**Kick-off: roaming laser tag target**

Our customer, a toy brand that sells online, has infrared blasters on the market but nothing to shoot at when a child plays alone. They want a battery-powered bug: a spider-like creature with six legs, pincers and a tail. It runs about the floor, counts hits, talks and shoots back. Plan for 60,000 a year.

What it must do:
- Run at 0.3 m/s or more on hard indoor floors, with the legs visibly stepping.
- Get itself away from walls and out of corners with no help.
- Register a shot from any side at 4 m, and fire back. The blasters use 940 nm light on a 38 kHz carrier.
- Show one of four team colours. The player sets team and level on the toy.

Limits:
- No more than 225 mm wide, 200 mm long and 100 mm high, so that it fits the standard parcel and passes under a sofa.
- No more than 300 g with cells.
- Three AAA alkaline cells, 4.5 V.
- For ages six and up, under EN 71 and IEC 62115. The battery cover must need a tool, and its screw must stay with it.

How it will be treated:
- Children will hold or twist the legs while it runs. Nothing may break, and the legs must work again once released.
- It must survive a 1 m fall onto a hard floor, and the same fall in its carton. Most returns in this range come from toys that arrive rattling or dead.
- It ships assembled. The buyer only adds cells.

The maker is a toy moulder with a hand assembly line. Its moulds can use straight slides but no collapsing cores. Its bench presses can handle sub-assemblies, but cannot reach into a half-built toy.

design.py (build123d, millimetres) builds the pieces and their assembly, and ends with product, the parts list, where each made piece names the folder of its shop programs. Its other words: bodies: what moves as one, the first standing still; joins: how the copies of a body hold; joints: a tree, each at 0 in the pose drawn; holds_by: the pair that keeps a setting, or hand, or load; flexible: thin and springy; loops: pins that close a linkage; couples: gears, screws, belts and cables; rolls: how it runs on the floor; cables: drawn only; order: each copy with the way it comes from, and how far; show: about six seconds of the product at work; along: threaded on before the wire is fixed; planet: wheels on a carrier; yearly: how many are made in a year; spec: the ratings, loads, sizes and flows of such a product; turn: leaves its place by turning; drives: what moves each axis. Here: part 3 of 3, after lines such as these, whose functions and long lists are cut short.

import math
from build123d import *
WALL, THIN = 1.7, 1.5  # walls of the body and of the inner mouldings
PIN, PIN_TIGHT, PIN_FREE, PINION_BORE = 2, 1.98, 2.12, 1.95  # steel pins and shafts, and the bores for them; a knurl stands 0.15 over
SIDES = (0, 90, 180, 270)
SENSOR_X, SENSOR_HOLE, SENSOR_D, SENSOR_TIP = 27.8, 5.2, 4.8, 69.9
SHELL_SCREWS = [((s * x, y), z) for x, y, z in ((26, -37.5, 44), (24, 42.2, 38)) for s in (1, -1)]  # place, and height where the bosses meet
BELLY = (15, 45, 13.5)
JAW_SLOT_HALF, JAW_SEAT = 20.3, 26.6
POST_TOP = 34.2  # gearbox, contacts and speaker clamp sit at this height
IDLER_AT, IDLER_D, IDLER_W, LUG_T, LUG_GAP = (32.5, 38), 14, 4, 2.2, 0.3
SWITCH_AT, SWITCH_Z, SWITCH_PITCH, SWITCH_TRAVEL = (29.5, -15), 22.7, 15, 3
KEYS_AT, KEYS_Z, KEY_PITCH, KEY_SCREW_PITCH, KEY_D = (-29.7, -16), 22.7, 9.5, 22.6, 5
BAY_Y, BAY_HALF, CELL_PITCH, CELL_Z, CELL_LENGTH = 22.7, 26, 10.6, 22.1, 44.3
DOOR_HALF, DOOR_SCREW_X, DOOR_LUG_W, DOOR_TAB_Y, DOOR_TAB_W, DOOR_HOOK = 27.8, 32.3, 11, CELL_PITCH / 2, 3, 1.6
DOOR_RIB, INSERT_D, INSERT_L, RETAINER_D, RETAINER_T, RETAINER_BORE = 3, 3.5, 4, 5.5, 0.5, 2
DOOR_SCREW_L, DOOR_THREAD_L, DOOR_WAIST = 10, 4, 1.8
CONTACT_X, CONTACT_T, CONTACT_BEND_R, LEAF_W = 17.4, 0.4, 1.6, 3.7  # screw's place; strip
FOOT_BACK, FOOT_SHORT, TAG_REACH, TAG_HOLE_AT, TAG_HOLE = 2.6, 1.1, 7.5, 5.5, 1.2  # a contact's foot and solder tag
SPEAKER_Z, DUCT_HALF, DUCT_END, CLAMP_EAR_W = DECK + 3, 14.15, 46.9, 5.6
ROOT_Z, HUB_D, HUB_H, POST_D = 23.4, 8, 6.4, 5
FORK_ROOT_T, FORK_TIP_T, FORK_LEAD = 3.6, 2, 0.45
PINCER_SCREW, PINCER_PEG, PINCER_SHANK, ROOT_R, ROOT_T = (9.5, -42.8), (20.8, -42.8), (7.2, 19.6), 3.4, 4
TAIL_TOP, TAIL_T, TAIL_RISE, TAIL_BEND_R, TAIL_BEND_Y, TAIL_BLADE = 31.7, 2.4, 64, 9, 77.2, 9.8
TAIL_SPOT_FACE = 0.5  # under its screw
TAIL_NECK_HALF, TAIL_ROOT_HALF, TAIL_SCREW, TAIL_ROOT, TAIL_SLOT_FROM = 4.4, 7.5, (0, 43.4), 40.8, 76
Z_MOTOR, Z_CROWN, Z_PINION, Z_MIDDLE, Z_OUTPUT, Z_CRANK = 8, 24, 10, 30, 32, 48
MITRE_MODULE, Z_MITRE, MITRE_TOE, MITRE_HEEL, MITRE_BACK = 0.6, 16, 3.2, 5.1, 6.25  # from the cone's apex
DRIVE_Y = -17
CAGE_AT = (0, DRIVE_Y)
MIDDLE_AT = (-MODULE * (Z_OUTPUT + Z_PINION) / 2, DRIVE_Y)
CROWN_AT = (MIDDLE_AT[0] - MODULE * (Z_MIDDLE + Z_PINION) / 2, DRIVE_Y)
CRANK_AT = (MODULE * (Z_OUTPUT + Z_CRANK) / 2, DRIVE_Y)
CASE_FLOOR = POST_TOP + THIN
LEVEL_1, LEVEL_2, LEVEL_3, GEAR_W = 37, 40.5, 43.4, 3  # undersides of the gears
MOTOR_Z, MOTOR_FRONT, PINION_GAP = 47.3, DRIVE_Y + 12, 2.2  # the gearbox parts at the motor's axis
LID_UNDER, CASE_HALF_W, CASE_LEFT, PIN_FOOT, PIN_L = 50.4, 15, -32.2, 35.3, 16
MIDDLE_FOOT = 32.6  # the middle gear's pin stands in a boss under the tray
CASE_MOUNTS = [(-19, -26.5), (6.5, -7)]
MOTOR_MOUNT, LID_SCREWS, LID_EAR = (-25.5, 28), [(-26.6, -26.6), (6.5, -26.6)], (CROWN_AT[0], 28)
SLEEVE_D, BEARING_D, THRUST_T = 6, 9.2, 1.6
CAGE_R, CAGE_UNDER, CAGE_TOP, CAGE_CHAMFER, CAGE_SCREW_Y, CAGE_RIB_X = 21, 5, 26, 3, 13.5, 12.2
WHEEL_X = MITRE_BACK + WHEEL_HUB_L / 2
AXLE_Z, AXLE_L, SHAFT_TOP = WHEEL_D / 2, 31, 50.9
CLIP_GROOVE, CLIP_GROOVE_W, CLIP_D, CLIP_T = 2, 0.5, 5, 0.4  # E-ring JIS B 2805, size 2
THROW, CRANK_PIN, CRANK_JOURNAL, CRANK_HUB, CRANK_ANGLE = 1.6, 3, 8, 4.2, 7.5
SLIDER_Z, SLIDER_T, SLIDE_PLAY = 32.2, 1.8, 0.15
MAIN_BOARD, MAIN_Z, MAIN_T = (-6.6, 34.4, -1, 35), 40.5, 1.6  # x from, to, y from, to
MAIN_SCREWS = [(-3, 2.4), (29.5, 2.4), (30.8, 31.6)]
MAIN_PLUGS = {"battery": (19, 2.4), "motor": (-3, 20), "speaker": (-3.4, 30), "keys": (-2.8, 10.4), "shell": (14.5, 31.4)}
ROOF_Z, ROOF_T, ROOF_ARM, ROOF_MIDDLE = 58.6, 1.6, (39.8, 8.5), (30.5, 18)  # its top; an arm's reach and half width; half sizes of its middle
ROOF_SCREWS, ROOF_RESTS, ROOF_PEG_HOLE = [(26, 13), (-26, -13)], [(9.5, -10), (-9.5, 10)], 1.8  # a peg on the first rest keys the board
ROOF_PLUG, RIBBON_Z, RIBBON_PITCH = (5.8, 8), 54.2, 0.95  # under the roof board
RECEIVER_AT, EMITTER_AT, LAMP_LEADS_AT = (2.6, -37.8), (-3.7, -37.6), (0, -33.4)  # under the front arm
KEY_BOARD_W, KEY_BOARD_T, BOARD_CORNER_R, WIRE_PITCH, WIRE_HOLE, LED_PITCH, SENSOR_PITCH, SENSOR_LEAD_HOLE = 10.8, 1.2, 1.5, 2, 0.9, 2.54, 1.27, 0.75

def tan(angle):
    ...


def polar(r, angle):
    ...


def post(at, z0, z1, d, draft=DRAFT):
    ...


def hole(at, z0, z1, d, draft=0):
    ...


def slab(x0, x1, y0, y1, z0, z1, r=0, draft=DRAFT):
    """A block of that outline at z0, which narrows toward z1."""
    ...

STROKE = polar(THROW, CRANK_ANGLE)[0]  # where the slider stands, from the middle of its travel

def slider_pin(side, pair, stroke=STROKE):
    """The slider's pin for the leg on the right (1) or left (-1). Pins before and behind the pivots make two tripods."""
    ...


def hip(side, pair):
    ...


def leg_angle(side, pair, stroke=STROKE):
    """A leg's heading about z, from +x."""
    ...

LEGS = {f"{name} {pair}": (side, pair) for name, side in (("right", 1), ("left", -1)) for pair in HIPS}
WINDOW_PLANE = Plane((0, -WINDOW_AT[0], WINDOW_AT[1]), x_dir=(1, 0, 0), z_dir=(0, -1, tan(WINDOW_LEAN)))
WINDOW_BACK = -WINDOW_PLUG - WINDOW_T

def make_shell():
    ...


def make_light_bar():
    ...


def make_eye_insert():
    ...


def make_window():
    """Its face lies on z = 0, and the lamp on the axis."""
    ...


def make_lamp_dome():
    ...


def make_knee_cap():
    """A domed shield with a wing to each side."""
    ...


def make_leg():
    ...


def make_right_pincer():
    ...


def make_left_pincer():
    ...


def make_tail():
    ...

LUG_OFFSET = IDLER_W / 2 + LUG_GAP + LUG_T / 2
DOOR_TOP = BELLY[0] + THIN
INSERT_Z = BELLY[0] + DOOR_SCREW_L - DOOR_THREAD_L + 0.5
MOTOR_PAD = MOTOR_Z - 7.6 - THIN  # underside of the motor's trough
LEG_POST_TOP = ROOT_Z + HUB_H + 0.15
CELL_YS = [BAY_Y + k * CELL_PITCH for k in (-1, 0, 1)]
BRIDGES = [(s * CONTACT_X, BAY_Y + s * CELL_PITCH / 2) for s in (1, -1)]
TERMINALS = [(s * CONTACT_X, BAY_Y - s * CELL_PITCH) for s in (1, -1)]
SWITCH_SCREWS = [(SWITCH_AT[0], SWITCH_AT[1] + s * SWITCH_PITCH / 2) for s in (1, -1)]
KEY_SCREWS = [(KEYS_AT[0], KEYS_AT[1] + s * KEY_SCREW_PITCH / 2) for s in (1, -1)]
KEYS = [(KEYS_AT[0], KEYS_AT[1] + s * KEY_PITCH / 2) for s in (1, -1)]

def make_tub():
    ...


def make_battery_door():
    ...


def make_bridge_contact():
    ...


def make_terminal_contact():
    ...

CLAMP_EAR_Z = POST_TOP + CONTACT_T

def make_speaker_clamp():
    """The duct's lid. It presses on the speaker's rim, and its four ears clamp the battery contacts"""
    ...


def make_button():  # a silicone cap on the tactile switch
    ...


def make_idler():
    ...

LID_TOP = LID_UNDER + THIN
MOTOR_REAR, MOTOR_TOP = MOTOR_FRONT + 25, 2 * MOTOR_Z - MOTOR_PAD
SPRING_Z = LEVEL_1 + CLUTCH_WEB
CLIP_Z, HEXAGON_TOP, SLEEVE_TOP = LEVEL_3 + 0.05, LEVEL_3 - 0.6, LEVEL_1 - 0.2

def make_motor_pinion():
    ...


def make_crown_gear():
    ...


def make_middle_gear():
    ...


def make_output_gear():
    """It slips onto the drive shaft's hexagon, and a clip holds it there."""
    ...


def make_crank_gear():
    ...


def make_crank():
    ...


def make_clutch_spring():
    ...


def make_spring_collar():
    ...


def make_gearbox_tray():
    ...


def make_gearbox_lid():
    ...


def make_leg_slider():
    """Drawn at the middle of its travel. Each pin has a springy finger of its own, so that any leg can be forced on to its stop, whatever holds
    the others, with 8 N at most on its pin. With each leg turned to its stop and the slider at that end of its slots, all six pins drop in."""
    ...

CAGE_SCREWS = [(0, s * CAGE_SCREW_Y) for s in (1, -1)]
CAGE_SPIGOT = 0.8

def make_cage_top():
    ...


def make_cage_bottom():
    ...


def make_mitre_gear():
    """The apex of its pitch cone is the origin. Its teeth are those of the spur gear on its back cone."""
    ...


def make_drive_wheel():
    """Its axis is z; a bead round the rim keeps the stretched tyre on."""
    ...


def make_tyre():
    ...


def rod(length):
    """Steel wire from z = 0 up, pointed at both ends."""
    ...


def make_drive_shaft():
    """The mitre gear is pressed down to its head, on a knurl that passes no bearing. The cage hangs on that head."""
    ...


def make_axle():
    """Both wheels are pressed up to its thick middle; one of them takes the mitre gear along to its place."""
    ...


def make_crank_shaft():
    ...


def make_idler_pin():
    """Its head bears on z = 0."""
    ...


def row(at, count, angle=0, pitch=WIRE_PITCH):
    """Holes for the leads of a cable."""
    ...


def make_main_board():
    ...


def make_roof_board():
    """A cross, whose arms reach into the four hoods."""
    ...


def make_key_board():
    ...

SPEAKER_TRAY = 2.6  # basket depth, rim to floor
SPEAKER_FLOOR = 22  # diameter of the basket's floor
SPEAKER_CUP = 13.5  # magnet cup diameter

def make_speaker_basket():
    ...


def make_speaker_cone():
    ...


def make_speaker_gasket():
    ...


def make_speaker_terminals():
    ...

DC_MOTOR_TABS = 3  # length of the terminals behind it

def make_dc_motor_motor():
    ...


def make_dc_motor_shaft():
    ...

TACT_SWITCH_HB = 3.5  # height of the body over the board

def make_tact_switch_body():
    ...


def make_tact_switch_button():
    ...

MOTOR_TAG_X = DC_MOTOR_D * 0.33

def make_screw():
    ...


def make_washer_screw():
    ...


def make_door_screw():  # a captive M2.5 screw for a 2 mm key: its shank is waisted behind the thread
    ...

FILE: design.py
def make_door_insert():  # knurled brass, M2.5
    with BuildPart() as insert:
        post((0, 0), 0, -INSERT_L, INSERT_D, 0)
        hole((0, 0), 0, -INSERT_L, 2.5)
    return insert.part


def make_retaining_washer():  # it springs over the door screw's thread and then floats on the waist, so the screw backs out freely and stays in the door
    with BuildPart() as washer:
        post((0, 0), 0, RETAINER_T, RETAINER_D, 0)
        hole((0, 0), 0, RETAINER_T, RETAINER_BORE)
    return washer.part


def make_shaft_clip():
    with BuildPart() as clip:
        post((0, 0), 0, CLIP_T, CLIP_D, 0)
        hole((0, 0), 0, CLIP_T, CLIP_GROOVE)
        add(slab(0, CLIP_D, -0.85, 0.85, 0, CLIP_T, draft=0), mode=Mode.SUBTRACT)
    return clip.part


def make_gear_pin():
    return rod(PIN_L)


def make_thrust_washer():
    with BuildPart() as washer:
        post((0, 0), 0, THRUST_T, 12, 0)
        hole((0, 0), 0, THRUST_T, 6.4)
    return washer.part


def make_cell():
    with BuildPart() as cell:
        post((0, 0), 0, CELL_LENGTH - 1.2, 10.3, 0)
        fillet(cell.edges().filter_by(GeomType.CIRCLE), 0.45)
        post((0, 0), CELL_LENGTH - 1.2, CELL_LENGTH, 3.7, 0)
    return cell.part


def make_power_switch():
    """A panel slide switch with two ears and three solder tags; its plate lies on z = 0 and its lever points down."""
    with BuildPart() as switch:
        add(slab(-2.75, 2.75, -9.8, 9.8, 0, 0.4, 1, 0))
        add(slab(-2.75, 2.75, -5.2, 5.2, 0.4, 5.2, draft=0))
        add(slab(-1.55, 1.55, -1.5 - SWITCH_TRAVEL / 2, 1.5 + SWITCH_TRAVEL / 2, 0, 1, draft=0), mode=Mode.SUBTRACT)
        add(slab(-2.05, 2.05, -2.6 - SWITCH_TRAVEL / 2, 2.6 + SWITCH_TRAVEL / 2, 0.4, 2.6, draft=0), mode=Mode.SUBTRACT)
        for y in (-3, 0, 3):
            add(slab(-0.8, 0.8, y - 0.2, y + 0.2, 5.2, 7.8, draft=0))
        for s in (1, -1):
            hole((0, s * SWITCH_PITCH / 2), 0, 0.4, 2.4)
    return switch.part


def make_switch_lever():
    with BuildPart() as lever:
        add(slab(-2, 2, -2.5, 2.5, 0.45, 2.55, draft=0))
        add(slab(-1.5, 1.5, -1.5, 1.5, 0.45, -9, draft=0))
    return lever.part


def make_green_led():
    """It stands on the front lamp's axis, and its leads are bent up into the roof board."""
    tip = WINDOW_BACK - 0.3
    base, back = (WINDOW_PLANE.from_local_coords((0, 0, tip - length)) for length in (5.2, 10))
    knee = base + (back - base) * ((LAMP_LEADS_AT[1] - base.Y) / (back.Y - base.Y))
    with BuildPart() as head:
        post((0, 0), tip - 4.2, tip, 3, 0)
        fillet(head.edges().sort_by(Axis.Z)[-1], 1.45)
        post((0, 0), tip - 5.2, tip - 4.2, 3.8, 0)
    with BuildPart() as led:
        add(WINDOW_PLANE.location * head.part)
        for x, _ in row((0, 0), 2, 0, LED_PITCH):
            with BuildSketch(Plane.YZ.offset(x)):
                with BuildLine():
                    FilletPolyline((base.Y, base.Z), (knee.Y, knee.Z), (knee.Y, ROOF_Z + 0.4), radius=1)
                trace(line_width=0.5)
            extrude(amount=0.25, both=True)
    return led.part


def make_receiver():
    """It hangs under a board at z = 0, and its two lenses look along -y."""
    with BuildPart() as receiver:
        add(slab(-3.4, 3.4, -1, 1.2, 0, -3, draft=0))
        with Locations(*[Location((x, -1, -1.5), (90, 0, 0)) for x in (-1.6, 1.6)]):
            Cone(1.25, 0.7, 1, align=(Align.CENTER, Align.CENTER, Align.MIN))
    return receiver.part


def make_emitter():
    """It hangs under a board at z = 0, and shines along -y."""
    with BuildPart() as emitter:
        add(slab(-2, 2, -1.8, 1.8, 0, -4, draft=0))
        with Locations(Location((0, -1.8, -2), (90, 0, 0))):
            Cylinder(1.2, 0.2, mode=Mode.SUBTRACT)
    return emitter.part


def make_sensor_dome():
    """A receiver in a round black case, on three leads whose shoulders stand on the board at z = 0."""
    tip = SENSOR_TIP - ROOF_Z
    with BuildPart() as sensor:
        post((0, 0), tip - 8.6, tip, SENSOR_D, 0)
        fillet(sensor.edges().sort_by(Axis.Z)[-1], SENSOR_D / 2 - 0.05)
        for _, y in row((0, 0), 3, 90, SENSOR_PITCH):
            add([slab(-0.2, 0.2, y - 0.2, y + 0.2, tip - 8.6, -ROOF_T - 1, draft=0), slab(-0.55, 0.55, y - 0.2, y + 0.2, 0, 0.8, draft=0)])
    return sensor.part


def make_motor_capacitor():
    """A ceramic disc that hangs under the motor's tags by its leads."""
    with BuildPart() as capacitor:
        with Locations(Location((0, 0, -4.2), (90, 0, 0))):
            Cylinder(2, 1.8)
        fillet(capacitor.edges().filter_by(GeomType.CIRCLE), 0.7)
        for s in (1, -1):
            x = s * (MOTOR_TAG_X - 0.45)
            with BuildLine() as lead:
                FilletPolyline((s * 1, 0, -4.2), (x, 0, -4.2), (x, 0, 0.8), radius=1)
            with BuildSketch(Plane.YZ.offset(s * 1)):
                with Locations((0, -4.2)):
                    Circle(0.25)
            sweep(path=lead.line)
    return capacitor.part


# ---------------------------------------------------------------- places
FLIP, ALONG_X, FORWARD = Rot(0, 180, 0), Rot(0, 90, 0), Rot(90, 0, 0)
ARMS = [Rot(0, 0, a) for a in SIDES]  # front, right, rear, left
HOODS = [arm * WINDOW_PLANE.location for arm in ARMS]
HALVES = [Rot(0, 0, a) for a in (0, 180)]  # right, left
LEG_PLACES = [Pos(*hip(*which), 0) * Rot(0, 0, leg_angle(*which)) for which in LEGS.values()]
APEX = Pos(*CAGE_AT, AXLE_Z)
MOTOR = Pos(CROWN_AT[0], MOTOR_FRONT, MOTOR_Z) * FORWARD
SPEAKER = Pos(0, BAY_Y, SPEAKER_Z) * Rot(180, 0, 0)
IDLERS = [(s * IDLER_AT[0], IDLER_AT[1], IDLER_D / 2) for s in (1, -1)]
MAIN_TOP, ROOF_UNDER = MAIN_Z + MAIN_T, ROOF_Z - ROOF_T

SCREWS = {
    "cage": [APEX * Pos(*at, -CAGE_SPIGOT - THIN) * FLIP for at in CAGE_SCREWS],
    "keys": [Pos(*at, KEYS_Z + KEY_BOARD_T) for at in KEY_SCREWS],
    "switch": [Pos(*at, SWITCH_Z + 0.4) for at in SWITCH_SCREWS],
    "contacts": [Pos(*at, CLAMP_EAR_Z + THIN) for at in BRIDGES + TERMINALS],
    "tray": [*[Pos(*at, CASE_FLOOR) for at in CASE_MOUNTS], Pos(*MOTOR_MOUNT, MOTOR_PAD + THIN)],
    "lid": [*[Pos(*at, LID_TOP + 1) for at in LID_SCREWS], Pos(*LID_EAR, MOTOR_Z + THIN)],
    "main": [Pos(*at, MAIN_TOP) for at in MAIN_SCREWS],
    "roof": [Pos(*at, ROOF_UNDER) * FLIP for at in ROOF_SCREWS],
    "shell": [Pos(*at, z - THIN) * FLIP for at, z in SHELL_SCREWS],
}
WASHER_SCREWS = {
    "legs": [Pos(*hip(*leg), LEG_POST_TOP) for leg in LEGS.values()],
    "trim": [*[Pos(s * PINCER_SCREW[0], PINCER_SCREW[1], JAW_SEAT + ROOT_T) for s in (1, -1)], Pos(*TAIL_SCREW, TAIL_TOP - TAIL_SPOT_FACE)],
}

if __name__ == "__main__":
    leg, window, lamp_dome, emitter, green_led = make_leg(), make_window(), make_lamp_dome(), make_emitter(), make_green_led()
    eye_insert, sensor_dome, receiver, cell = make_eye_insert(), make_sensor_dome(), make_receiver(), make_cell()
    bridge_contact, terminal_contact, button = make_bridge_contact(), make_terminal_contact(), make_button()
    tact_body, tact_button, idler, idler_pin = make_tact_switch_body(), make_tact_switch_button(), make_idler(), make_idler_pin()
    knee_cap, gear_pin, mitre_gear, drive_wheel, tyre = make_knee_cap(), make_gear_pin(), make_mitre_gear(), make_drive_wheel(), make_tyre()
    screw, washer_screw = make_screw(), make_washer_screw()
    assembly = Compound(children=[
        Location() * make_tub(),  # Tub-1
        Location() * make_shell(),  # Shell-1
        Location() * make_light_bar(),  # Light bar-1
        *[half * eye_insert for half in HALVES],  # Eye insert
        *[half * Pos(SENSOR_X, 0, ROOF_Z) * sensor_dome for half in HALVES],  # Sensor dome
        *[hood * window for hood in HOODS],  # Window
        *[hood * lamp_dome for hood in HOODS],  # Lamp dome
        *[arm * green_led for arm in ARMS],  # Green LED
        Pos(0, 0, ROOF_UNDER) * make_roof_board(),  # Roof board-1
        *[arm * Pos(*RECEIVER_AT, ROOF_UNDER) * receiver for arm in ARMS],  # Receiver
        *[arm * Pos(*EMITTER_AT, ROOF_UNDER) * emitter for arm in ARMS],  # Emitter
        *[place * leg for place in LEG_PLACES],  # Leg
        *[place * knee_cap for place in LEG_PLACES],  # Knee cap
        Location() * make_right_pincer(),  # Right pincer-1
        Location() * make_left_pincer(),  # Left pincer-1
        Location() * make_tail(),  # Tail-1
        Pos(STROKE, 0, 0) * make_leg_slider(),  # Leg slider-1
        Location() * make_gearbox_tray(),  # Gearbox tray-1
        Location() * make_gearbox_lid(),  # Gearbox lid-1
        MOTOR * make_dc_motor_motor(),  # Motor-1
        MOTOR * make_dc_motor_shaft(),  # Motor shaft-1
        MOTOR * Pos(0, 0, PINION_GAP) * make_motor_pinion(),  # Motor pinion-1
        Pos(CROWN_AT[0], MOTOR_REAR + 2.85, MOTOR_Z) * make_motor_capacitor(),  # Motor capacitor-1
        Pos(*CROWN_AT, PIN_FOOT) * gear_pin,  # Gear pin-1
        Pos(*MIDDLE_AT, MIDDLE_FOOT) * gear_pin,  # Gear pin-2
        Pos(*CRANK_AT, PIN_FOOT) * make_crank_shaft(),  # Crank shaft-1
        Pos(*CROWN_AT, 0) * make_crown_gear(),  # Crown gear-1
        Pos(*MIDDLE_AT, 0) * make_middle_gear(),  # Middle gear-1
        Pos(*CAGE_AT, 0) * make_output_gear(),  # Output gear-1
        Pos(*CRANK_AT, 0) * Rot(0, 0, CRANK_ANGLE) * make_crank_gear(),  # Crank gear-1
        Pos(*CRANK_AT, 0) * Rot(0, 0, CRANK_ANGLE) * make_crank(),  # Crank-1
        Pos(*CRANK_AT, SPRING_Z) * make_clutch_spring(),  # Clutch spring-1
        Pos(*CRANK_AT, 0) * make_spring_collar(),  # Spring collar-1
        Pos(*CAGE_AT, 0) * make_drive_shaft(),  # Drive shaft-1
        Pos(*CAGE_AT, CLIP_Z) * Rot(0, 0, 90) * make_shaft_clip(),  # Shaft clip-1
        Pos(*CAGE_AT, CAGE_TOP) * make_thrust_washer(),  # Thrust washer-1
        Pos(*CAGE_AT, 0) * make_cage_top(),  # Cage top-1
        Pos(*CAGE_AT, 0) * make_cage_bottom(),  # Cage bottom-1
        APEX * mitre_gear,  # Mitre gear-1
        APEX * ALONG_X * Rot(0, 0, 180 / Z_MITRE) * mitre_gear,  # Mitre gear-2
        APEX * ALONG_X * make_axle(),  # Axle-1
        *[APEX * Pos(x, 0, 0) * ALONG_X * drive_wheel for x in (-WHEEL_X, WHEEL_X)],  # Drive wheel
        *[APEX * Pos(x, 0, 0) * ALONG_X * tyre for x in (-WHEEL_X, WHEEL_X)],  # Tyre
        *[Pos(at) * ALONG_X * idler for at in IDLERS],  # Idler
        *[Pos(at) * half * ALONG_X * Pos(0, 0, LUG_OFFSET + LUG_T / 2) * idler_pin for at, half in zip(IDLERS, HALVES)],  # Idler pin
        *[Pos(*at, POST_TOP) * half * bridge_contact for at, half in zip(BRIDGES, HALVES)],  # Bridge contact
        *[Pos(*at, POST_TOP) * half * terminal_contact for at, half in zip(TERMINALS, HALVES)],  # Terminal contact
        *[Pos(0, y, CELL_Z) * HALVES[k % 2] * ALONG_X * Pos(0, 0, -CELL_LENGTH / 2) * cell for k, y in enumerate(CELL_YS)],  # Cell
        Location() * make_battery_door(),  # Battery door-1
        Pos(DOOR_SCREW_X, BAY_Y, BELLY[0]) * FLIP * make_door_screw(),  # Door screw-1
        Pos(DOOR_SCREW_X, BAY_Y, DOOR_TOP) * make_retaining_washer(),  # Retaining washer-1

        Pos(DOOR_SCREW_X, BAY_Y, INSERT_Z + INSERT_L) * make_door_insert(),  # Door insert-1
        Pos(*SWITCH_AT, SWITCH_Z) * make_power_switch(),  # Power switch-1
        Pos(*SWITCH_AT, SWITCH_Z) * Pos(0, SWITCH_TRAVEL / 2, 0) * make_switch_lever(),  # Switch lever-1
        Pos(*KEYS_AT, KEYS_Z + KEY_BOARD_T) * FLIP * make_key_board(),  # Key board-1
        *[Pos(*at, KEYS_Z) * FLIP * tact_body for at in KEYS],  # Key switch
        *[Pos(*at, KEYS_Z) * FLIP * tact_button for at in KEYS],  # Key plunger
        *[Pos(*at, 0) * button for at in KEYS],  # Button
        SPEAKER * make_speaker_basket(),  # Speaker-1
        SPEAKER * make_speaker_cone(),  # Speaker cone-1
        SPEAKER * make_speaker_gasket(),  # Speaker gasket-1
        SPEAKER * make_speaker_terminals(),  # Speaker terminals-1
        Location() * make_speaker_clamp(),  # Speaker clamp-1
        Pos(0, 0, MAIN_Z) * make_main_board(),  # Main board-1
        *[place * screw for places in SCREWS.values() for place in places],  # Screw
        *[place * washer_screw for places in WASHER_SCREWS.values() for place in places],  # Washer screw
    ])


# ---------------------------------------------------------------- product
def copies(name, count):
    return [f"{name}-{k + 1}" for k in range(count)]


def screws(use):
    """The copies of the screws for that use."""
    for name, table in (("Screw", SCREWS), ("Washer screw", WASHER_SCREWS)):
        uses = [key for key, places in table.items() for _ in places]
        if use in uses:
            return [copy for copy, key in zip(copies(name, len(uses)), uses) if key == use]


def made(name, material, finish, **more):
    return {name: {"folder": name.lower().replace(" ", "_"), "material": material, "finish": finish, **more}}


def hinge(name, at, axis=(0, 0, 1), on="frame", **more):
    return {"name": name, "type": "hinge", "on": on, "moves": name, "at": list(at), "axis": list(axis), **more}


def put(what, way=(0, 0, 1), travel=60):
    return {"put": [what] if isinstance(what, str) else what, "from": list(way), "travel": travel}


def group(name, first, *steps):
    return {"group": name, "steps": [{"put": [first] if isinstance(first, str) else first}, *steps]}


def lead(d, colour, *corners):
    """A lead round those corners, in bends of three diameters' radius."""
    corners = [Vector(p) for p in corners]
    ways = [(b - a).normalized() for a, b in zip(corners, corners[1:])]
    stations = [(corners[0], ways[0])]
    for corner, before, after in zip(corners[1:], ways, ways[1:]):
        run = 3.1 * d * tan(before.get_angle(after) / 2)
        stations += [(corner - before * run, before), (corner + after * run, after)]
    return {"d": d, "finish": f"{colour} plastic", "through": [["frame", list(p), list(way)] for p, way in (*stations, (corners[-1], ways[-1]))]}


def ribbon(starts, way, ends):
    """Cores that run straight from their holes to the first and the last corner of the way, and lie flat side by side between."""
    starts, way, ends = ([Vector(p) for p in points] for points in (starts, way, ends))
    middle = len(starts) // 2
    across = [Vector(UP).cross(after - before).normalized() for before, after in zip(way, way[2:])]
    pitch = math.copysign(RIBBON_PITCH, across[0].dot(starts[-1] - starts[0]))
    return [lead(0.8, colour, start, way[0] + start - starts[middle], *[p + n * pitch * (k - middle) for p, n in zip(way[1:], across)], way[-1] + end - ends[middle], end)
            for k, (start, end, colour) in enumerate(zip(starts, ends, ("brown", "red", "orange", "yellow", "green", "blue", "purple")))]


def plugged(name, z, dx=0, dy=0):
    """The last points of a lead, from that height down into its plug on the main board."""
    x, y = MAIN_PLUGS[name]
    return (x + dx, y + dy, z), (x + dx, y + dy, MAIN_TOP)


def holes(at, count, z, angle=0):
    return [(*p, z) for p in row(at, count, angle)]


def swing(which):
    """A leg's range from where it stands."""
    return sorted(leg_angle(*which, stroke) - leg_angle(*which) for stroke in (-THROW, THROW))


X, Y, UP, DOWN = (1, 0, 0), (0, 1, 0), (0, 0, 1), (0, 0, -1)
BLACK, WHITE, WIRE = "#17171a plastic", "white plastic", "cold-heading steel C10C"
LOUDSPEAKER, DC_MOTOR = "small loudspeaker 28 x 5, 8 ohm, 0.5 W", "small brushed DC motor 130, 3.7 V, 13000 rpm"
TACT_SWITCH, SLIDE_SWITCH = "tactile switch 6 x 6 x 5, surface mount, 1.6 N", "panel slide switch SPDT, 15 mm centres, 3 mm travel, 1 A 30 V"
SPEAKER_PARTS = ["Speaker-1", "Speaker cone-1", "Speaker gasket-1", "Speaker terminals-1"]
ROOF_PARTS = [*copies("Receiver", 4), *copies("Emitter", 4), *copies("Green LED", 4)]
INWARD = [tuple(-(hood * Pos(0, 0, 1)).position + hood.position) for hood in HOODS]
PLUS_TAG = (TERMINALS[0][0], TERMINALS[0][1] - TAG_HOLE_AT, POST_TOP)  # soldered from underneath
MINUS_TAG = (TERMINALS[1][0], TERMINALS[1][1] + TAG_HOLE_AT, POST_TOP + CONTACT_T)
SWITCH_TAGS = [(SWITCH_AT[0], SWITCH_AT[1] + y, SWITCH_Z + 7.8) for y in (0, 3)]
MOTOR_TAGS = [(CROWN_AT[0] + s * MOTOR_TAG_X, MOTOR_REAR + DC_MOTOR_TABS, MOTOR_Z) for s in (1, -1)]
SPEAKER_TAGS = [(s * SPEAKER_CUP * 0.1, BAY_Y + (SPEAKER_FLOOR + SPEAKER_CUP) / 4, SPEAKER_Z + SPEAKER_TRAY + 1.3) for s in (1, -1)]
SERVICE_LOOP = [(15, 8, RIBBON_Z), (19.5, 10, 52.5), *[(25 + x, 16 + y, 49) for x, y in (polar(6, a) for a in range(-90, 91, 45))],
                (18.5, 22, 51), (14.8, 25.5, 52.6)]

product = {
    "name": "Laser tag target bug",
    "yearly": 60000,
    "pieces": {
        **made("Shell", "ABS", BLACK), **made("Tub", "ABS", BLACK), **made("Leg", "ABS", BLACK), **made("Knee cap", "ABS", BLACK), **made("Battery door", "ABS", BLACK),
        **made("Right pincer", "PP", BLACK), **made("Left pincer", "PP", BLACK), **made("Tail", "PP", BLACK),
        **made("Light bar", "PC", "#2a9fe0 plastic"), **made("Window", "PC", "#d8321e plastic"), **made("Eye insert", "PC", "#ee4a40 plastic"),
        **made("Lamp dome", "PC", "#2ee63c plastic"),
        **made("Gearbox tray", "PA6", "grey plastic"), **made("Gearbox lid", "PA6", "grey plastic"), **made("Speaker clamp", "ABS", "grey plastic"),
        **made("Cage top", "acetal (POM)", BLACK), **made("Cage bottom", "acetal (POM)", BLACK),
        **made("Drive wheel", "acetal (POM)", "yellow plastic"),
        **made("Tyre", "TPE", "black rubber"), **made("Button", "silicone", "dark grey rubber"), **made("Idler", "acetal (POM)", BLACK),
        **made("Motor pinion", "PA6", WHITE), **made("Crown gear", "acetal (POM)", WHITE), **made("Middle gear", "PA6", WHITE),
        **made("Output gear", "acetal (POM)", WHITE), **made("Crank gear", "PA6", WHITE), **made("Mitre gear", "acetal (POM)", WHITE),
        **made("Crank", "acetal (POM)", WHITE), **made("Spring collar", "acetal (POM)", WHITE), **made("Leg slider", "acetal (POM)", BLACK),
        **made("Clutch spring", "spring steel", "steel"),
        **made("Drive shaft", WIRE, "nickel"), **made("Axle", WIRE, "nickel"), **made("Crank shaft", WIRE, "nickel"), **made("Idler pin", WIRE, "nickel"),
        **made("Bridge contact", "stainless spring steel 301", "nickel", flexible=True),
        **made("Terminal contact", "stainless spring steel 301", "nickel", flexible=True),
        **made("Main board", "FR4", "green plastic"), **made("Roof board", "FR4", "green plastic"), **made("Key board", "FR4", "green plastic"),
        "Motor": {"bought": DC_MOTOR, "finish": "zinc steel", "material": "steel", "grams": 16.6},
        "Motor shaft": {"bought": DC_MOTOR, "finish": "steel", "material": "steel", "grams": 0.27},
        "Motor capacitor": {"bought": "ceramic disc capacitor 100 nF 50 V", "finish": "orange plastic", "material": "ceramic", "grams": 0.12},
        "Speaker": {"bought": LOUDSPEAKER, "finish": "zinc steel", "material": "steel", "grams": 5.2},
        "Speaker cone": {"bought": LOUDSPEAKER, "finish": "black plastic", "material": "paper or polyester film", "grams": 0.16, "flexible": True},
        "Speaker gasket": {"bought": LOUDSPEAKER, "finish": "dark grey plastic", "material": "grey board", "grams": 0.08},
        "Speaker terminals": {"bought": LOUDSPEAKER, "finish": "green plastic", "material": "epoxy board with solder pads", "grams": 0.03},
        "Power switch": {"bought": SLIDE_SWITCH, "finish": "zinc steel", "material": "steel", "grams": 0.9},
        "Switch lever": {"bought": SLIDE_SWITCH, "finish": BLACK, "material": "acetal (POM)", "grams": 0.15},
        "Key switch": {"bought": TACT_SWITCH, "finish": "black plastic", "material": "PA6", "grams": 0.25},
        "Key plunger": {"bought": TACT_SWITCH, "finish": "black plastic", "material": "PA6", "grams": 0.034},
        "Green LED": {"bought": "green LED 3 mm, 2.1 V 20 mA, leads formed", "finish": "green plastic", "material": "epoxy", "grams": 0.1},
        "Receiver": {"bought": "infrared receiver TSOP75238TR, 38 kHz, side view, surface mount", "finish": "black plastic", "material": "epoxy", "grams": 0.08},
        "Sensor dome": {"bought": "infrared receiver 38 kHz, round 5 mm black case, leads with stand-offs", "finish": "#0c0a10 plastic", "material": "epoxy", "grams": 0.3},
        "Emitter": {"bought": "infrared emitter SFH 4244, 940 nm, 100 mA, side view, surface mount", "finish": WHITE, "material": "epoxy", "grams": 0.07},
        "Cell": {"bought": "CELL AAA", "grams": 11.5}, "Thrust washer": {"bought": "NYLON M6"},
        "Gear pin": {"bought": f"ISO2338 {PIN}x{PIN_L}"},
        "Shaft clip": {"bought": f"E-ring clip JIS B 2805 size {CLIP_GROOVE}", "finish": "blackened steel", "material": "spring steel", "grams": 0.04, "flexible": True},
        "Screw": {"bought": "TAPPING 2.2x6.5"},
        "Washer screw": {"bought": "washer head tapping screw 2.3 x 6 for plastics", "finish": "zinc steel", "material": "steel", "grams": 0.33,
                         "threads": [{"male": True, "d": 2.3, "pitch": -0.8, "from": [0, 0, 0], "to": [0, 0, -6]}]},
        "Door screw": {"bought": "captive socket head screw M2.5 x 10, waisted shank, 4 mm of thread", "finish": "zinc steel", "material": "steel", "grams": 0.5,
                       "threads": [{"male": True, "d": 2.5, "pitch": 0.45, "from": [0, 0, DOOR_THREAD_L - DOOR_SCREW_L], "to": [0, 0, -DOOR_SCREW_L]}]},
        "Door insert": {"bought": "INSERT M2.5x4"},
        "Retaining washer": {"bought": "retaining washer for M2.5 screws, 5.5 x 2 x 0.5, nylon", "finish": WHITE, "material": "PA6", "grams": 0.01, "flexible": True},
    },
    "bodies": {
        "frame": ["Tub-1"],
        "motor": ["Motor shaft-1", "Motor pinion-1"], "crown": ["Crown gear-1"], "middle": ["Middle gear-1"],
        "drive shaft": ["Drive shaft-1", "Output gear-1", "Shaft clip-1", "Mitre gear-1"],
        "cage": ["Cage top-1", "Cage bottom-1", *screws("cage")],
        "axle": ["Axle-1", "Mitre gear-2", *copies("Drive wheel", 2), *copies("Tyre", 2)],
        "right idler": ["Idler-1"], "left idler": ["Idler-2"],
        "crank": ["Crank-1", "Crank gear-1", "Crank shaft-1", "Clutch spring-1", "Spring collar-1"], "slider": ["Leg slider-1"],
        **{f"{name} leg": [f"Leg-{k}", f"Knee cap-{k}"] for k, name in enumerate(LEGS, 1)},
        "switch": ["Switch lever-1"], "team key": ["Key plunger-1", "Button-1"], "level key": ["Key plunger-2", "Button-2"],
    },
    "joins": [
        *[[lens, "Shell-1", "glue"] for lens in ("Light bar-1", *copies("Eye insert", 2), *copies("Window", 4))],
        *[[f"Knee cap-{k}", f"Leg-{k}", "glue"] for k, _ in enumerate(LEGS, 1)],
        *[[f"Lamp dome-{k}", f"Window-{k}", "glue"] for k in (1, 2, 3, 4)],
        *[[part, "Roof board-1", "solder"] for part in ROOF_PARTS + copies("Sensor dome", 2)], *[[f"Key switch-{k}", "Key board-1", "solder"] for k in (1, 2)],
        ["Motor capacitor-1", "Motor-1", "solder"], ["Tyre-1", "Drive wheel-1", "snap"], ["Tyre-2", "Drive wheel-2", "snap"],
        ["Shaft clip-1", "Drive shaft-1", "snap"],
        ["Door insert-1", "Tub-1", "press"],  # it is melted in with a hot tip
        # The made shafts and the idler pins are knurled in their seats; the plain gear pins are shut in between tray and lid.
        *[[a, b, "press"] for a, b in (
            ("Motor pinion-1", "Motor shaft-1"), ("Gear pin-1", "Gearbox tray-1"), ("Gear pin-2", "Gearbox tray-1"), ("Crank shaft-1", "Crank-1"),
            ("Spring collar-1", "Crank shaft-1"), ("Mitre gear-1", "Drive shaft-1"), ("Mitre gear-2", "Axle-1"),
            ("Drive wheel-1", "Axle-1"), ("Drive wheel-2", "Axle-1"), ("Idler pin-1", "Tub-1"), ("Idler pin-2", "Tub-1"),
            ("Button-1", "Key plunger-1"), ("Button-2", "Key plunger-2"))],
    ],
    "joints": [
        # A differential. Both wheels are fast on the axle, so their grip holds the cage's heading up to 0.6 N of push, eight times what rolling takes.
        # Against a wall the shaft takes the cage round before they spin at 1.25 N.
        # The cage swivels freely, so on the open floor the tyres keep it on its new heading while the body trails round behind it.
        # The cage's sleeve runs both round the shaft and in the tray; its angle is counted from the shaft
        hinge("drive shaft", (*CAGE_AT, LEVEL_1)), hinge("cage", (*CAGE_AT, AXLE_Z + MITRE_BACK + 2), on="drive shaft"),
        hinge("axle", APEX.position, X, "cage"),
        hinge("middle", (*MIDDLE_AT, LEVEL_2)), hinge("crown", (*CROWN_AT, LEVEL_3)),
        hinge("motor", MOTOR.position, Y), hinge("crank", (*CRANK_AT, LEVEL_1)),
        hinge("right idler", IDLERS[0], X), hinge("left idler", IDLERS[1], X),
        {"name": "slider", "type": "slide", "on": "frame", "moves": "slider", "at": [STROKE, DRIVE_Y, SLIDER_Z], "axis": list(X),
         "range": [-THROW - STROKE, THROW - STROKE]},
        *[hinge(f"{name} leg", (*hip(*which), ROOT_Z + HUB_H / 2), range=swing(which)) for name, which in LEGS.items()],
        {"name": "switch", "type": "slide", "on": "frame", "moves": "switch", "at": [*SWITCH_AT, SWITCH_Z], "axis": list(Y), "range": [-SWITCH_TRAVEL, 0],
         "holds_by": ["Switch lever-1", "Power switch-1"]},
        *[{"name": name, "type": "slide", "on": "frame", "moves": name, "at": [*at, KEYS_Z - TACT_SWITCH_HB], "axis": list(UP), "range": [0, 0.25], "holds_by": "hand"}
          for name, at in zip(("team key", "level key"), KEYS)],
    ],
    "couples": [
        {"follows": "axle", "drive": "cage", "ratio": 1, "planet": True, "between": ["Mitre gear-2", "Mitre gear-1"]},
        {"follows": "middle", "drive": "drive shaft", "ratio": -Z_OUTPUT / Z_PINION, "between": ["Middle gear-1", "Output gear-1"]},
        {"follows": "crown", "drive": "middle", "ratio": -Z_MIDDLE / Z_PINION, "between": ["Crown gear-1", "Middle gear-1"]},
        {"follows": "motor", "drive": "crown", "ratio": Z_CROWN / Z_MOTOR, "between": ["Motor pinion-1", "Crown gear-1"]},
        {"follows": "crank", "drive": "drive shaft", "ratio": -Z_OUTPUT / Z_CRANK, "between": ["Crank gear-1", "Output gear-1"]},
    ],
    "loops": [
        {"between": ["slider", "crank"], "type": "slot", "at": [CRANK_AT[0] + STROKE, DRIVE_Y + polar(THROW, CRANK_ANGLE)[1], SLIDER_Z + SLIDER_T / 2],
         "axis": list(UP), "along": list(Y)},
        *[{"between": [f"{name} leg", "slider"], "type": "slot", "at": [*slider_pin(*which), ROOT_Z + HUB_H - FORK_TIP_T / 2], "axis": list(UP),
           "along": [*polar(1, leg_angle(*which) + 90), 0]} for name, which in LEGS.items()],
    ],
    "rolls": {"along": [0, -1, 0], "wheels": [["axle", "Tyre-1"], ["axle", "Tyre-2"], ["right idler", "Idler-1"], ["left idler", "Idler-2"]], "driven_by": "axle"},
    # 28.8:1 at 70 %: on these cells the motor gives 0.7 mN m at 10,500 rpm (0.46 m/s), and 2.55 mN m when stalled at 1.35 A.
    "drives": [{"joint": "drive shaft", "by": ["Motor-1", "Motor shaft-1"], "rated": 0.014, "peak": 0.051, "speed": 2190}],
    # One rail: three AAA cells, 4.5 V, 0.6 A running and 1.4 A at the start, through the slide switch and a resettable fuse of 0.75 A on the main board.
    # Motor: DRV8837 bridge (1.8 A) on the main board, red and blue leads. Speaker: voice chip, two white leads. Keys: controller inputs, three-core ribbon.
    # Roof board, by a seven-core lead with a plug at each end: six receivers on one controller input; colour lamps, eye lamps, green lamps and emitters
    # each on an output. That lead lies in a loop, so that the shell lifts off far enough to unplug it.
    # No plug fits another's socket: battery JST XH 2, motor PH 2, speaker ZH 2, keys PH 3, shell PH 7. Their housings are left out
    "cables": [
        lead(1.2, "red", PLUS_TAG, (19, 4.2, 30.8), (25, -3, 30.8), (25.6, -15, 30.8), SWITCH_TAGS[0]),
        lead(1.2, "red", SWITCH_TAGS[1], (30, -8.5, 30.8), (31, -2.2, 30.8), (31, -2.2, 54.2), *plugged("battery", 54.2, 1.25)),
        lead(1.2, "black", MINUS_TAG, (-16.5, 40, 39.2), (20, 36.8, 38.9), (25.4, 30, 37.6), (25.4, -2, 37.6), (25.4, -2, 54.2), *plugged("battery", 54.2, -1.25)),
        lead(1.2, "red", MOTOR_TAGS[0], (-13.2, 26.5, 48.2), (-8.5, 26, 52.8), *plugged("motor", 52.8, 0, 1)),
        lead(1.2, "blue", MOTOR_TAGS[1], (-27, 27, 48), (-24, 26, 54.5), (-17, 23.2, 53.5), (-8.2, 23, 52.6), *plugged("motor", 52.6, 0, -1)),
        *[lead(0.9, "white", tag, (tag[0] - 1, y + 0.4, 39.2), (-10, y, 39.2), (-10, y, 51), *plugged("speaker", 51, 0, 0.75 * s))
          for s, tag, y in ((-1, SPEAKER_TAGS[0], 29.2), (1, SPEAKER_TAGS[1], 31.4))],
        *ribbon(holes(KEYS_AT, 3, KEYS_Z + KEY_BOARD_T, 180),
                [(*KEYS_AT, 29.5), (KEYS_AT[0], -2, 30), (-25, 6.5, 36.6), (-7.9, 9.5, 36.6), (-7.7, 9.6, 52.8), plugged("keys", 52.8)[0]],
                holes(MAIN_PLUGS["keys"], 3, MAIN_TOP, -90)),
        *ribbon(holes(ROOF_PLUG, 7, ROOF_UNDER, -90),
                [(*ROOF_PLUG, RIBBON_Z), *SERVICE_LOOP, plugged("shell", 52.8)[0]],
                holes(MAIN_PLUGS["shell"], 7, MAIN_TOP)),
    ],
    "order": [
        {"put": ["Tub-1"]}, put("Door insert-1"), put(copies("Idler", 2), DOWN), put("Idler pin-1", X), put("Idler pin-2", (-1, 0, 0)),
        put(["Power switch-1", "Switch lever-1"]), put(screws("switch")),
        group("keys", "Key board-1", *[put([f"Key switch-{k}", f"Key plunger-{k}"], DOWN) for k in (1, 2)], put(copies("Button", 2), DOWN)),
        put("@keys"), put(screws("keys")),
        put(copies("Leg", len(LEGS))), put(screws("legs")), put(copies("Knee cap", len(LEGS))),
        put(["Right pincer-1", "Left pincer-1", "Tail-1"]), put(screws("trim")),
        put([*copies("Bridge contact", 2), *copies("Terminal contact", 2)]), put(SPEAKER_PARTS), put("Speaker clamp-1"), put(screws("contacts")),
        put("Leg slider-1"),
        group("tray", "Gearbox tray-1", put(copies("Gear pin", 2))), put("@tray"), put(screws("tray")),
        *[group(f"wheel {k}", f"Drive wheel-{k}", put(f"Tyre-{k}", X)) for k in (1, 2)],
        group("wheel set", "Axle-1", put("Mitre gear-2", X), put("@wheel 1", (-1, 0, 0)), put("@wheel 2", X)),
        group("shaft", "Drive shaft-1", put("Mitre gear-1")),
        group("cage", "Cage top-1", put("@shaft", DOWN), put("@wheel set", DOWN), put("Cage bottom-1", DOWN), put(screws("cage"), DOWN), put("Thrust washer-1")),
        put("@cage", DOWN), put("Output gear-1"), {"put": ["Shaft clip-1"], "path": [[0, -5, 0], [0, 0, 40]]},
        group("clutch", "Crank-1", put("Crank shaft-1"), put("Crank gear-1"), put("Clutch spring-1"), put("Spring collar-1")), put("@clutch"),
        put("Middle gear-1"), put("Crown gear-1"),
        group("motor", ["Motor-1", "Motor shaft-1"], put("Motor pinion-1", (0, -1, 0)), put("Motor capacitor-1", DOWN)), put("@motor"),
        put("Gearbox lid-1"), put(screws("lid")), put("Main board-1"), put(screws("main")),
        *[group(f"hood {k}", f"Window-{k}", put(f"Lamp dome-{k}", way)) for k, way in enumerate(INWARD, 1)],
        group("roof", "Roof board-1", put(ROOF_PARTS, DOWN), put(copies("Sensor dome", 2))),
        group("top", "Shell-1", put(["Light bar-1", *copies("Eye insert", 2)], DOWN),
              *[{"put": [f"@hood {k}"], "path": [[20 * u for u in way], [0, 0, -40]]} for k, way in enumerate(INWARD, 1)], put("@roof", DOWN), put(screws("roof"), DOWN)),
        put("@top"), put(screws("shell"), DOWN), put(copies("Cell", 3), DOWN), put("Retaining washer-1", DOWN),
        {"put": ["Battery door-1"], "turn": {"at": [0.2 - DOOR_HALF, BAY_Y, BELLY[0]], "axis": list(Y), "angle": 20}, "path": [[1.8, 0, -0.5], [0, 0, -20]]},
        put("Door screw-1", DOWN),
    ],
    "show": [
        {"light": True, "seconds": 0.5}, {"move": {"drive shaft": -1080, "cage": 1080}, "seconds": 2.2, "steady": True},
        {"move": {"drive shaft": -1440}, "seconds": 1.1, "steady": True}, {"move": {"drive shaft": -360, "cage": 0}, "seconds": 2.2, "steady": True},
    ],
    "spec": {"size": [201, None, None], "grams": 250, "volts": 4.5},
}
